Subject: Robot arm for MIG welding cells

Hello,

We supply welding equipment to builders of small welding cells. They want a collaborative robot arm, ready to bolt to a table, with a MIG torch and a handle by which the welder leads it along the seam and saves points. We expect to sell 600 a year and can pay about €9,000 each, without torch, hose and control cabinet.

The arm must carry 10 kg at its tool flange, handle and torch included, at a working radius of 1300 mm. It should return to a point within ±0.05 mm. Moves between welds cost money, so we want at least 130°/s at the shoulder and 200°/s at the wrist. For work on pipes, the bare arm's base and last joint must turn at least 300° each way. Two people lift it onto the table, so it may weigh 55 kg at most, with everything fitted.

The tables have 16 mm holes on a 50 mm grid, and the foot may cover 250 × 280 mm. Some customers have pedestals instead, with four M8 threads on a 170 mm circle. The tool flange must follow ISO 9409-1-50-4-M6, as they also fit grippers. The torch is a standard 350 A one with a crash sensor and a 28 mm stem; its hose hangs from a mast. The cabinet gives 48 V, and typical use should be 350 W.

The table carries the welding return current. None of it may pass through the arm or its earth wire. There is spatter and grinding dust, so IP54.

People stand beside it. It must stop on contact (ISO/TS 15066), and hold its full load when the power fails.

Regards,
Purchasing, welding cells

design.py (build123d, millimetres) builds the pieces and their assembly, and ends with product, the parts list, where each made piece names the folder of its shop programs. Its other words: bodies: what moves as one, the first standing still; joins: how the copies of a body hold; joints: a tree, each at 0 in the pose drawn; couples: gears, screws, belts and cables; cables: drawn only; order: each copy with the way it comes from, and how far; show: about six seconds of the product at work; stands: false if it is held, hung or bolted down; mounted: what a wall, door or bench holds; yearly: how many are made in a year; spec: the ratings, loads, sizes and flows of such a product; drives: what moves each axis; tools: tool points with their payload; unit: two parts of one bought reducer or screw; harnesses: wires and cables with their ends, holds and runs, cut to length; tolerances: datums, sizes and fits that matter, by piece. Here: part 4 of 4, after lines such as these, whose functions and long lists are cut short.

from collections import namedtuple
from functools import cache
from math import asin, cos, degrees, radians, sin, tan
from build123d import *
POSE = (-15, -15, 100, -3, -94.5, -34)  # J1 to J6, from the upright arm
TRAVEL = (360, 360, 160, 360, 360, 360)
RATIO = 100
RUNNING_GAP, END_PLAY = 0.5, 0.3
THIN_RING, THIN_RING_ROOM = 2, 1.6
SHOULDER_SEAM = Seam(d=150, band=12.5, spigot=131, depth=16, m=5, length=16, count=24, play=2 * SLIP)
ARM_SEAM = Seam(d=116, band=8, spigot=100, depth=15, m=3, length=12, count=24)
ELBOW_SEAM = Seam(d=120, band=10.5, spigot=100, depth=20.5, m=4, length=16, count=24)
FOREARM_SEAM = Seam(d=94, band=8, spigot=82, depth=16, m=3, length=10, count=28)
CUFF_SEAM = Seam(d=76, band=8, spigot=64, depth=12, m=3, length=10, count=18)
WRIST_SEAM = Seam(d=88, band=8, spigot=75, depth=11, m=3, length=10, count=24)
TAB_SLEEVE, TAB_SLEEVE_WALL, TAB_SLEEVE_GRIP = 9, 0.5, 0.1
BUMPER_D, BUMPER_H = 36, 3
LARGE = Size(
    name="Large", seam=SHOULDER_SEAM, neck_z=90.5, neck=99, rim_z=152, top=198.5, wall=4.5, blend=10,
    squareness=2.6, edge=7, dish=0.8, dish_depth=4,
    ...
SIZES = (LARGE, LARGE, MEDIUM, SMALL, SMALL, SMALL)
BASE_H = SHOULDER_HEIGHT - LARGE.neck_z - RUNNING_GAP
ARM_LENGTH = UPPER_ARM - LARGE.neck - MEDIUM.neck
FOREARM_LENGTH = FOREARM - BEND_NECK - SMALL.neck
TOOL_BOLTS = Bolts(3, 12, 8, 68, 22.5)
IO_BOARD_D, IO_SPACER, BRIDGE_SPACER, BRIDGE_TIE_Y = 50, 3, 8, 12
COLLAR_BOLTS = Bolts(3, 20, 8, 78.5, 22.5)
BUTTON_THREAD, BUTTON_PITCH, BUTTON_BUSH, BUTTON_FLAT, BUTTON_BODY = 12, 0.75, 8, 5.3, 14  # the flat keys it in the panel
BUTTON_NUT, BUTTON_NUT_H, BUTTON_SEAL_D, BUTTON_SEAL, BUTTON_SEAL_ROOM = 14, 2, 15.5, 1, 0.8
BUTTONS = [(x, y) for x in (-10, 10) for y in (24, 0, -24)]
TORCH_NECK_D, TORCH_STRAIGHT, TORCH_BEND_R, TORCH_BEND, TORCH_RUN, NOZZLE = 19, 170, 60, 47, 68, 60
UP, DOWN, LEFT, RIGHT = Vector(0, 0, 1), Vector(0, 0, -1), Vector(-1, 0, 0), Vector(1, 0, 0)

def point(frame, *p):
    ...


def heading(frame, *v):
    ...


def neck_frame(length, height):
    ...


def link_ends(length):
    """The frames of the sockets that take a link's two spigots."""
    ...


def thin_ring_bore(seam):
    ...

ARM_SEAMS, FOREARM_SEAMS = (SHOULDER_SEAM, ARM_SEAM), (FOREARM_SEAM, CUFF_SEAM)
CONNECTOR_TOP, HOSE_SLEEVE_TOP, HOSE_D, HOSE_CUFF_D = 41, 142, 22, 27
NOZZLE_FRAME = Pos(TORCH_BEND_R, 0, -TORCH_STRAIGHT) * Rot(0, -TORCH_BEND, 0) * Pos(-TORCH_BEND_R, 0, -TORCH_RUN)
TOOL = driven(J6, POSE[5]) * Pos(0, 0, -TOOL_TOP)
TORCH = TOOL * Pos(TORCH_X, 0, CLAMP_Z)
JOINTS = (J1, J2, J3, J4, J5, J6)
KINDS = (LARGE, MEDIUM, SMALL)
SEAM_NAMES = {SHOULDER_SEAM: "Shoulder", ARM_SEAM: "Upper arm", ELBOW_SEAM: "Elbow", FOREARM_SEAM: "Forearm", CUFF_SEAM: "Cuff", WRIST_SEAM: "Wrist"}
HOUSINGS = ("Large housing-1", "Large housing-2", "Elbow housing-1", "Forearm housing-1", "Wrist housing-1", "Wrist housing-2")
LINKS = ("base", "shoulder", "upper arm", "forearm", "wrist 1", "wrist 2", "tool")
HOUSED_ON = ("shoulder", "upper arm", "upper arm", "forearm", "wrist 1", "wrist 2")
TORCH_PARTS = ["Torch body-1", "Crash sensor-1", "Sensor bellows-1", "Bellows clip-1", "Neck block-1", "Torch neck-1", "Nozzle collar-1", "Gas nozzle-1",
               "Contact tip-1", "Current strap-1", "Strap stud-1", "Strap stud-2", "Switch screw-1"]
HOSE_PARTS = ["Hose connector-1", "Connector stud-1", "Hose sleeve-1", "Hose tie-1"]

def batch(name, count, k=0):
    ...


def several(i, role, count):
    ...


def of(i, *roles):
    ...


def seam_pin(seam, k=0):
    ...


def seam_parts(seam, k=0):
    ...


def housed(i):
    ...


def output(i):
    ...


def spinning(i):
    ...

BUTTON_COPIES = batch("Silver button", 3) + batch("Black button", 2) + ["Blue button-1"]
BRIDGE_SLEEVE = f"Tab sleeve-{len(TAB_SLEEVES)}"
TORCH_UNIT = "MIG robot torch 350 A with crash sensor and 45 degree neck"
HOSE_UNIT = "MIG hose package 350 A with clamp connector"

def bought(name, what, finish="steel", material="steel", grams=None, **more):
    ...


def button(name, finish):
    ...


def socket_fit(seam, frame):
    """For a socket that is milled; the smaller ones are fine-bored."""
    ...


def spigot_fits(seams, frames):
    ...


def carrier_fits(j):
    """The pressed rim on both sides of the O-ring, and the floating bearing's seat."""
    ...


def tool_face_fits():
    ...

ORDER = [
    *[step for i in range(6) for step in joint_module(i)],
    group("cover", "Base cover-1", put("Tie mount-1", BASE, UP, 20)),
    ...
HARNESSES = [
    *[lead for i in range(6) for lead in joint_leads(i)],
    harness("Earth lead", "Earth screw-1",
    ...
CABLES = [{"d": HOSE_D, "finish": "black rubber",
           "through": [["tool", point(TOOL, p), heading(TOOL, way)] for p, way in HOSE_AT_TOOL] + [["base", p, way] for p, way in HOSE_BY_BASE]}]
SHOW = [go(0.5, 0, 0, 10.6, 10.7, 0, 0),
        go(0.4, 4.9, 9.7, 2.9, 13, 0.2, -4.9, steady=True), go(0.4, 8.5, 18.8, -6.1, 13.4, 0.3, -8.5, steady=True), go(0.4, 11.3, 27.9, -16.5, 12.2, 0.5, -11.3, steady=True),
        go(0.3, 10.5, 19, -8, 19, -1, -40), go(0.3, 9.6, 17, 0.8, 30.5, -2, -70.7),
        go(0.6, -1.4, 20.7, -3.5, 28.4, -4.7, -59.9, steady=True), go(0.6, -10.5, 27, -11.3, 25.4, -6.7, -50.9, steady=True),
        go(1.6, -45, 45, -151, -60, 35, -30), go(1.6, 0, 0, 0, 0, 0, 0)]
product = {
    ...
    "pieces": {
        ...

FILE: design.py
        **{f"{SEAM_NAMES[seam]} ring": {"bought": f"ORING {thin_ring_bore(seam)}x{THIN_RING}"} for seam in FOREARM_SEAMS},
        **bought("Wrist bumper", f"self-adhesive rubber pad {BUMPER_D} x {BUMPER_H}", "#3c3e42 plastic", "rubber"),
        **bought("Tie bridge spacer", f"nylon spacer 2.7 x 5 x {BRIDGE_SPACER}", "white plastic", "PA6"),
        **bought("Tab sleeve", f"silicone sleeve 4.5 x {TAB_SLEEVE_WALL + TAB_SLEEVE_GRIP}, {TAB_SLEEVE} long", "black rubber", "silicone"),
        **bought("Tie mount", "adhesive cable tie mount 19 x 19", "white plastic", "PA6"),
        **bought("Tool board spacer", "nylon spacer 2.7 x 5 x 3", "white plastic", "PA6"),
        **bought("Base socket", "heavy-duty bulkhead socket size 3A, 17 contacts of 50 V 6.5 A and earth, with flange gasket", "zinc steel", "zinc", 60),
        **bought("M8 socket", "M8 panel socket, 8 pins, 30 V 1.5 A", "chrome", "brass", 6, threads=[
            {"male": True, "d": 8, "pitch": 0.5, "from": [0, 0, 0], "to": [0, 0, -6]}, {"male": True, "d": 8, "pitch": 1, "from": [0, 0, 3], "to": [0, 0, 9]}]),
        **bought("M8 plug", "M8 cable plug, 8 pins, metal", "chrome", "brass", 9, threads=[{"male": False, "d": 8, "pitch": 1, "from": [0, 0, 3], "to": [0, 0, 9.5]}]),
        **button("Silver button", "chrome"),
        **button("Black button", "black plastic"),
        **button("Blue button", "#2a5db0 plastic"),
        **bought("Button seal", f"flat sealing washer {BUTTON_THREAD} x {BUTTON_SEAL_D} x {BUTTON_SEAL} NBR", "black rubber", "rubber NBR"),
        **bought("Button nut", f"panel nut M{BUTTON_THREAD} x {BUTTON_PITCH}, {BUTTON_NUT} across flats", "chrome", "brass",
                 threads=[{"male": False, "d": BUTTON_THREAD, "pitch": BUTTON_PITCH, "from": [0, 0, 0], "to": [0, 0, BUTTON_NUT_H]}]),
        **bought("Torch body", TORCH_UNIT, "brass", "brass", 330),
        **bought("Crash sensor", TORCH_UNIT, "aluminium", "aluminium", 220),
        **bought("Sensor bellows", TORCH_UNIT, "black rubber", "rubber", 20),
        **bought("Bellows clip", TORCH_UNIT, "chrome", grams=4),
        **bought("Neck block", TORCH_UNIT, "brass", "brass", 170),
        **bought("Torch neck", TORCH_UNIT, "black plastic", "copper", 190),
        **bought("Nozzle collar", TORCH_UNIT, "brass", "brass"),
        **bought("Gas nozzle", TORCH_UNIT, "#9c8a68 paint", "brass", 60),
        **bought("Contact tip", TORCH_UNIT, "copper", "copper", 25),
        **bought("Current strap", TORCH_UNIT, "#8b8b90 plastic", "copper", 80),
        **bought("Strap stud", TORCH_UNIT, "chrome"),
        **bought("Switch screw", TORCH_UNIT, "chrome"),
        **bought("Hose tie", HOSE_UNIT, "black plastic", "PA6"),
        **bought("Hose connector", HOSE_UNIT, "brass", "brass", 90),
        **bought("Connector stud", HOSE_UNIT, "chrome"),
        **bought("Hose sleeve", HOSE_UNIT, "black rubber", "rubber", 120),
    },
    "bodies": {
        "base": ["Mounting plate-1", "Base-1", *output(0), *seam_parts(SHOULDER_SEAM, 0)],
        "shoulder": [*housed(0), *output(1), *seam_parts(SHOULDER_SEAM, 1)],
        "upper arm": [*housed(1), "Upper arm-1", *housed(2), *seam_parts(SHOULDER_SEAM, 2), *seam_parts(ARM_SEAM)],
        "forearm": ["Elbow bend-1", "Forearm-1", "Forearm ring-1", "Cuff ring-1", *output(2), *housed(3), *seam_parts(ELBOW_SEAM), *seam_parts(FOREARM_SEAM), *seam_parts(CUFF_SEAM)],
        "wrist 1": [*housed(4), *output(3), *seam_parts(WRIST_SEAM, 0)],
        "wrist 2": [*housed(5), "Wrist bumper-1", *output(4), *seam_parts(WRIST_SEAM, 1)],
        "tool": ["Tool sleeve-1", "Tool flange-1", *output(5), *seam_parts(WRIST_SEAM, 2), *batch("Tool flange screw", TOOL_BOLTS.count), *batch("Tool board spacer", 2), "Tool board-1",
                 *batch("Tool board screw", 2), *batch("M8 socket", 2), *batch("M8 plug", 2), "Flange dowel-1", "Handle adapter-1", *batch("Adapter screw", 4), "Handle-1",
                 *batch("Collar screw", COLLAR_BOLTS.count), "Button panel-1", *batch("Panel screw", 4), *BUTTON_COPIES, "Button board-1", "Spacer-1", "Torch bracket-1",
                 *batch("Bracket screw", 4), "Torch holder-1", *batch("Holder screw", 4), "Clamp cap-1", *batch("Pinch screw", 4), "Insulating sleeve-1", *TORCH_PARTS, *HOSE_PARTS,
                 *batch("Tie bridge spacer", 2), "Tie bridge-1", "Collar dowel-1", "Panel gasket-1", "Spacer dowel-1", *batch("Holder pin", 3),
                 *batch("Button seal", len(BUTTONS)), *batch("Button nut", len(BUTTONS)), BRIDGE_SLEEVE],
        **{f"J{i + 1} rotor": spinning(i) for i in range(6)},
    },
    "joins": [
        *[join for i in range(6) for join in (
            [*of(i, "stator"), HOUSINGS[i], "glue"], [*of(i, "rotor", "motor shaft"), "glue"], [*of(i, "cable tube", "output flange"), "glue"],
            [*of(i, "front carrier"), HOUSINGS[i], "press"], *[[bush, *of(i, "cable tube"), "glue"] for bush in several(i, "tube bush", 2)],
            [*of(i, "front bearing inner ring", "motor shaft"), "press"], [*of(i, "rear bearing inner ring", "motor shaft"), "press"],
            [*of(i, "output seal"), HOUSINGS[i], "press"], [*of(i, "shaft seal", "front carrier"), "press"],
            [*of(i, "lead bush", "rear carrier"), "glue"], [*of(i, "thermal pad", "encoder carrier"), "glue"], [*of(i, "cap gasket"), HOUSINGS[i], "glue"],
            *[[sleeve, *of(i, "tie bracket"), "press"] for sleeve in batch("Tab sleeve", 2, i)],
            [*of(i, "end plate", "cap"), "glue"], [seam_pin(SIZES[i].seam, i - SIZES.index(SIZES[i])), *of(i, "output flange"), "press"])],
        [seam_pin(SHOULDER_SEAM, 2), "Upper arm-1", "press"], [seam_pin(ARM_SEAM), "Upper arm-1", "press"], *[[seam_pin(seam), "Forearm-1", "press"] for seam in FOREARM_SEAMS],
        ["Collar dowel-1", "Handle adapter-1", "press"], ["Spacer dowel-1", "Spacer-1", "press"], *[[copy, "Torch holder-1", "press"] for copy in batch("Holder pin", 3)],
        ["Wrist bumper-1", *of(5, "end plate"), "glue"], [BRIDGE_SLEEVE, "Tie bridge-1", "press"],
        *[[copy, "Button board-1", "solder"] for copy in BUTTON_COPIES],
        *[[copy, "Mounting plate-1", "press"] for copy in batch("Base dowel", 2)], ["Flange dowel-1", "Handle adapter-1", "press"],
        *[[copy, "Mounting plate-1", "glue"] for copy in ("Insulating sheet-1", *batch("Insulating bush", 4))],
        ["Tie mount-1", "Base cover-1", "glue"], ["Clamp cap-1", "Insulating sleeve-1", "clamp"], ["Hose connector-1", "Torch body-1", "clamp"],
    ],
    "tolerances": {
        "Base": socket_fit(SHOULDER_SEAM, Pos(0, 0, BASE_H)),
        "Large housing": socket_fit(SHOULDER_SEAM, neck_frame(LARGE.neck, LARGE.neck_z)),
        "Upper arm": spigot_fits(ARM_SEAMS, link_ends(ARM_LENGTH)),
        "Forearm": spigot_fits(FOREARM_SEAMS, link_ends(FOREARM_LENGTH)),
        **{f"{j.name} output flange": spigot_fits([j.seam], [Pos(0, 0, -RUNNING_GAP)]) for j in KINDS},
        **{f"{j.name} front carrier": carrier_fits(j) for j in KINDS},
        "Tool flange": tool_face_fits(),
    },
    # The ranges are the bare arm's; with a hose on the torch, the controller is set to less.
    "joints": [
        *[{"name": f"J{i + 1}", "type": "hinge", "on": LINKS[i], "moves": LINKS[i + 1], "at": frame.position, "axis": heading(frame, UP),
           "range": [-TRAVEL[i] - POSE[i], TRAVEL[i] - POSE[i]]} for i, frame in enumerate(JOINTS)],
        *[{"name": f"J{i + 1} motor", "type": "hinge", "on": HOUSED_ON[i], "moves": f"J{i + 1} rotor", "at": point(frame, 0, 0, SIZES[i].stack_z),
           "axis": heading(frame, UP)} for i, frame in enumerate(JOINTS)],
    ],
    # J1 and J2 turn their own housings; the others turn their output flanges.
    "couples": [{"follows": f"J{i + 1} motor", "drive": f"J{i + 1}", "ratio": RATIO if i < 2 else -RATIO, "between": of(i, "wave generator", "flexspline"), "unit": True}
                for i in range(6)],
    "drives": [{"joint": f"J{i + 1}", "by": of(i, "stator", "rotor"), "rated": j.rated, "peak": j.peak, "speed": j.speed, "brake": True} for i, j in enumerate(SIZES)],
    # Handle and torch are part of the 10 kg that the flange may carry.
    "tools": [{"on": "Tool flange-1", "at": TOOL.position, "payload_kg": 10}],
    "harnesses": HARNESSES,
    "cables": CABLES,
    "order": ORDER,
    "show": SHOW,
    "stands": False,
    "mounted": ["Mounting plate-1"],
    "spec": {"grams": 47900, "volts": 48, "watts": 350, "ip": 54, "mates": [["Tool flange-1", "PCD 50"], ["Base-1", "PCD 170"]],
             "flows": [{"of": "shielding gas", "bar": 0.2, "in": point(TORCH, 0, 0, HOSE_SLEEVE_TOP - 3), "out": point(TORCH * NOZZLE_FRAME, 5, 0, 3 - NOZZLE), "bore": 2}]},
}
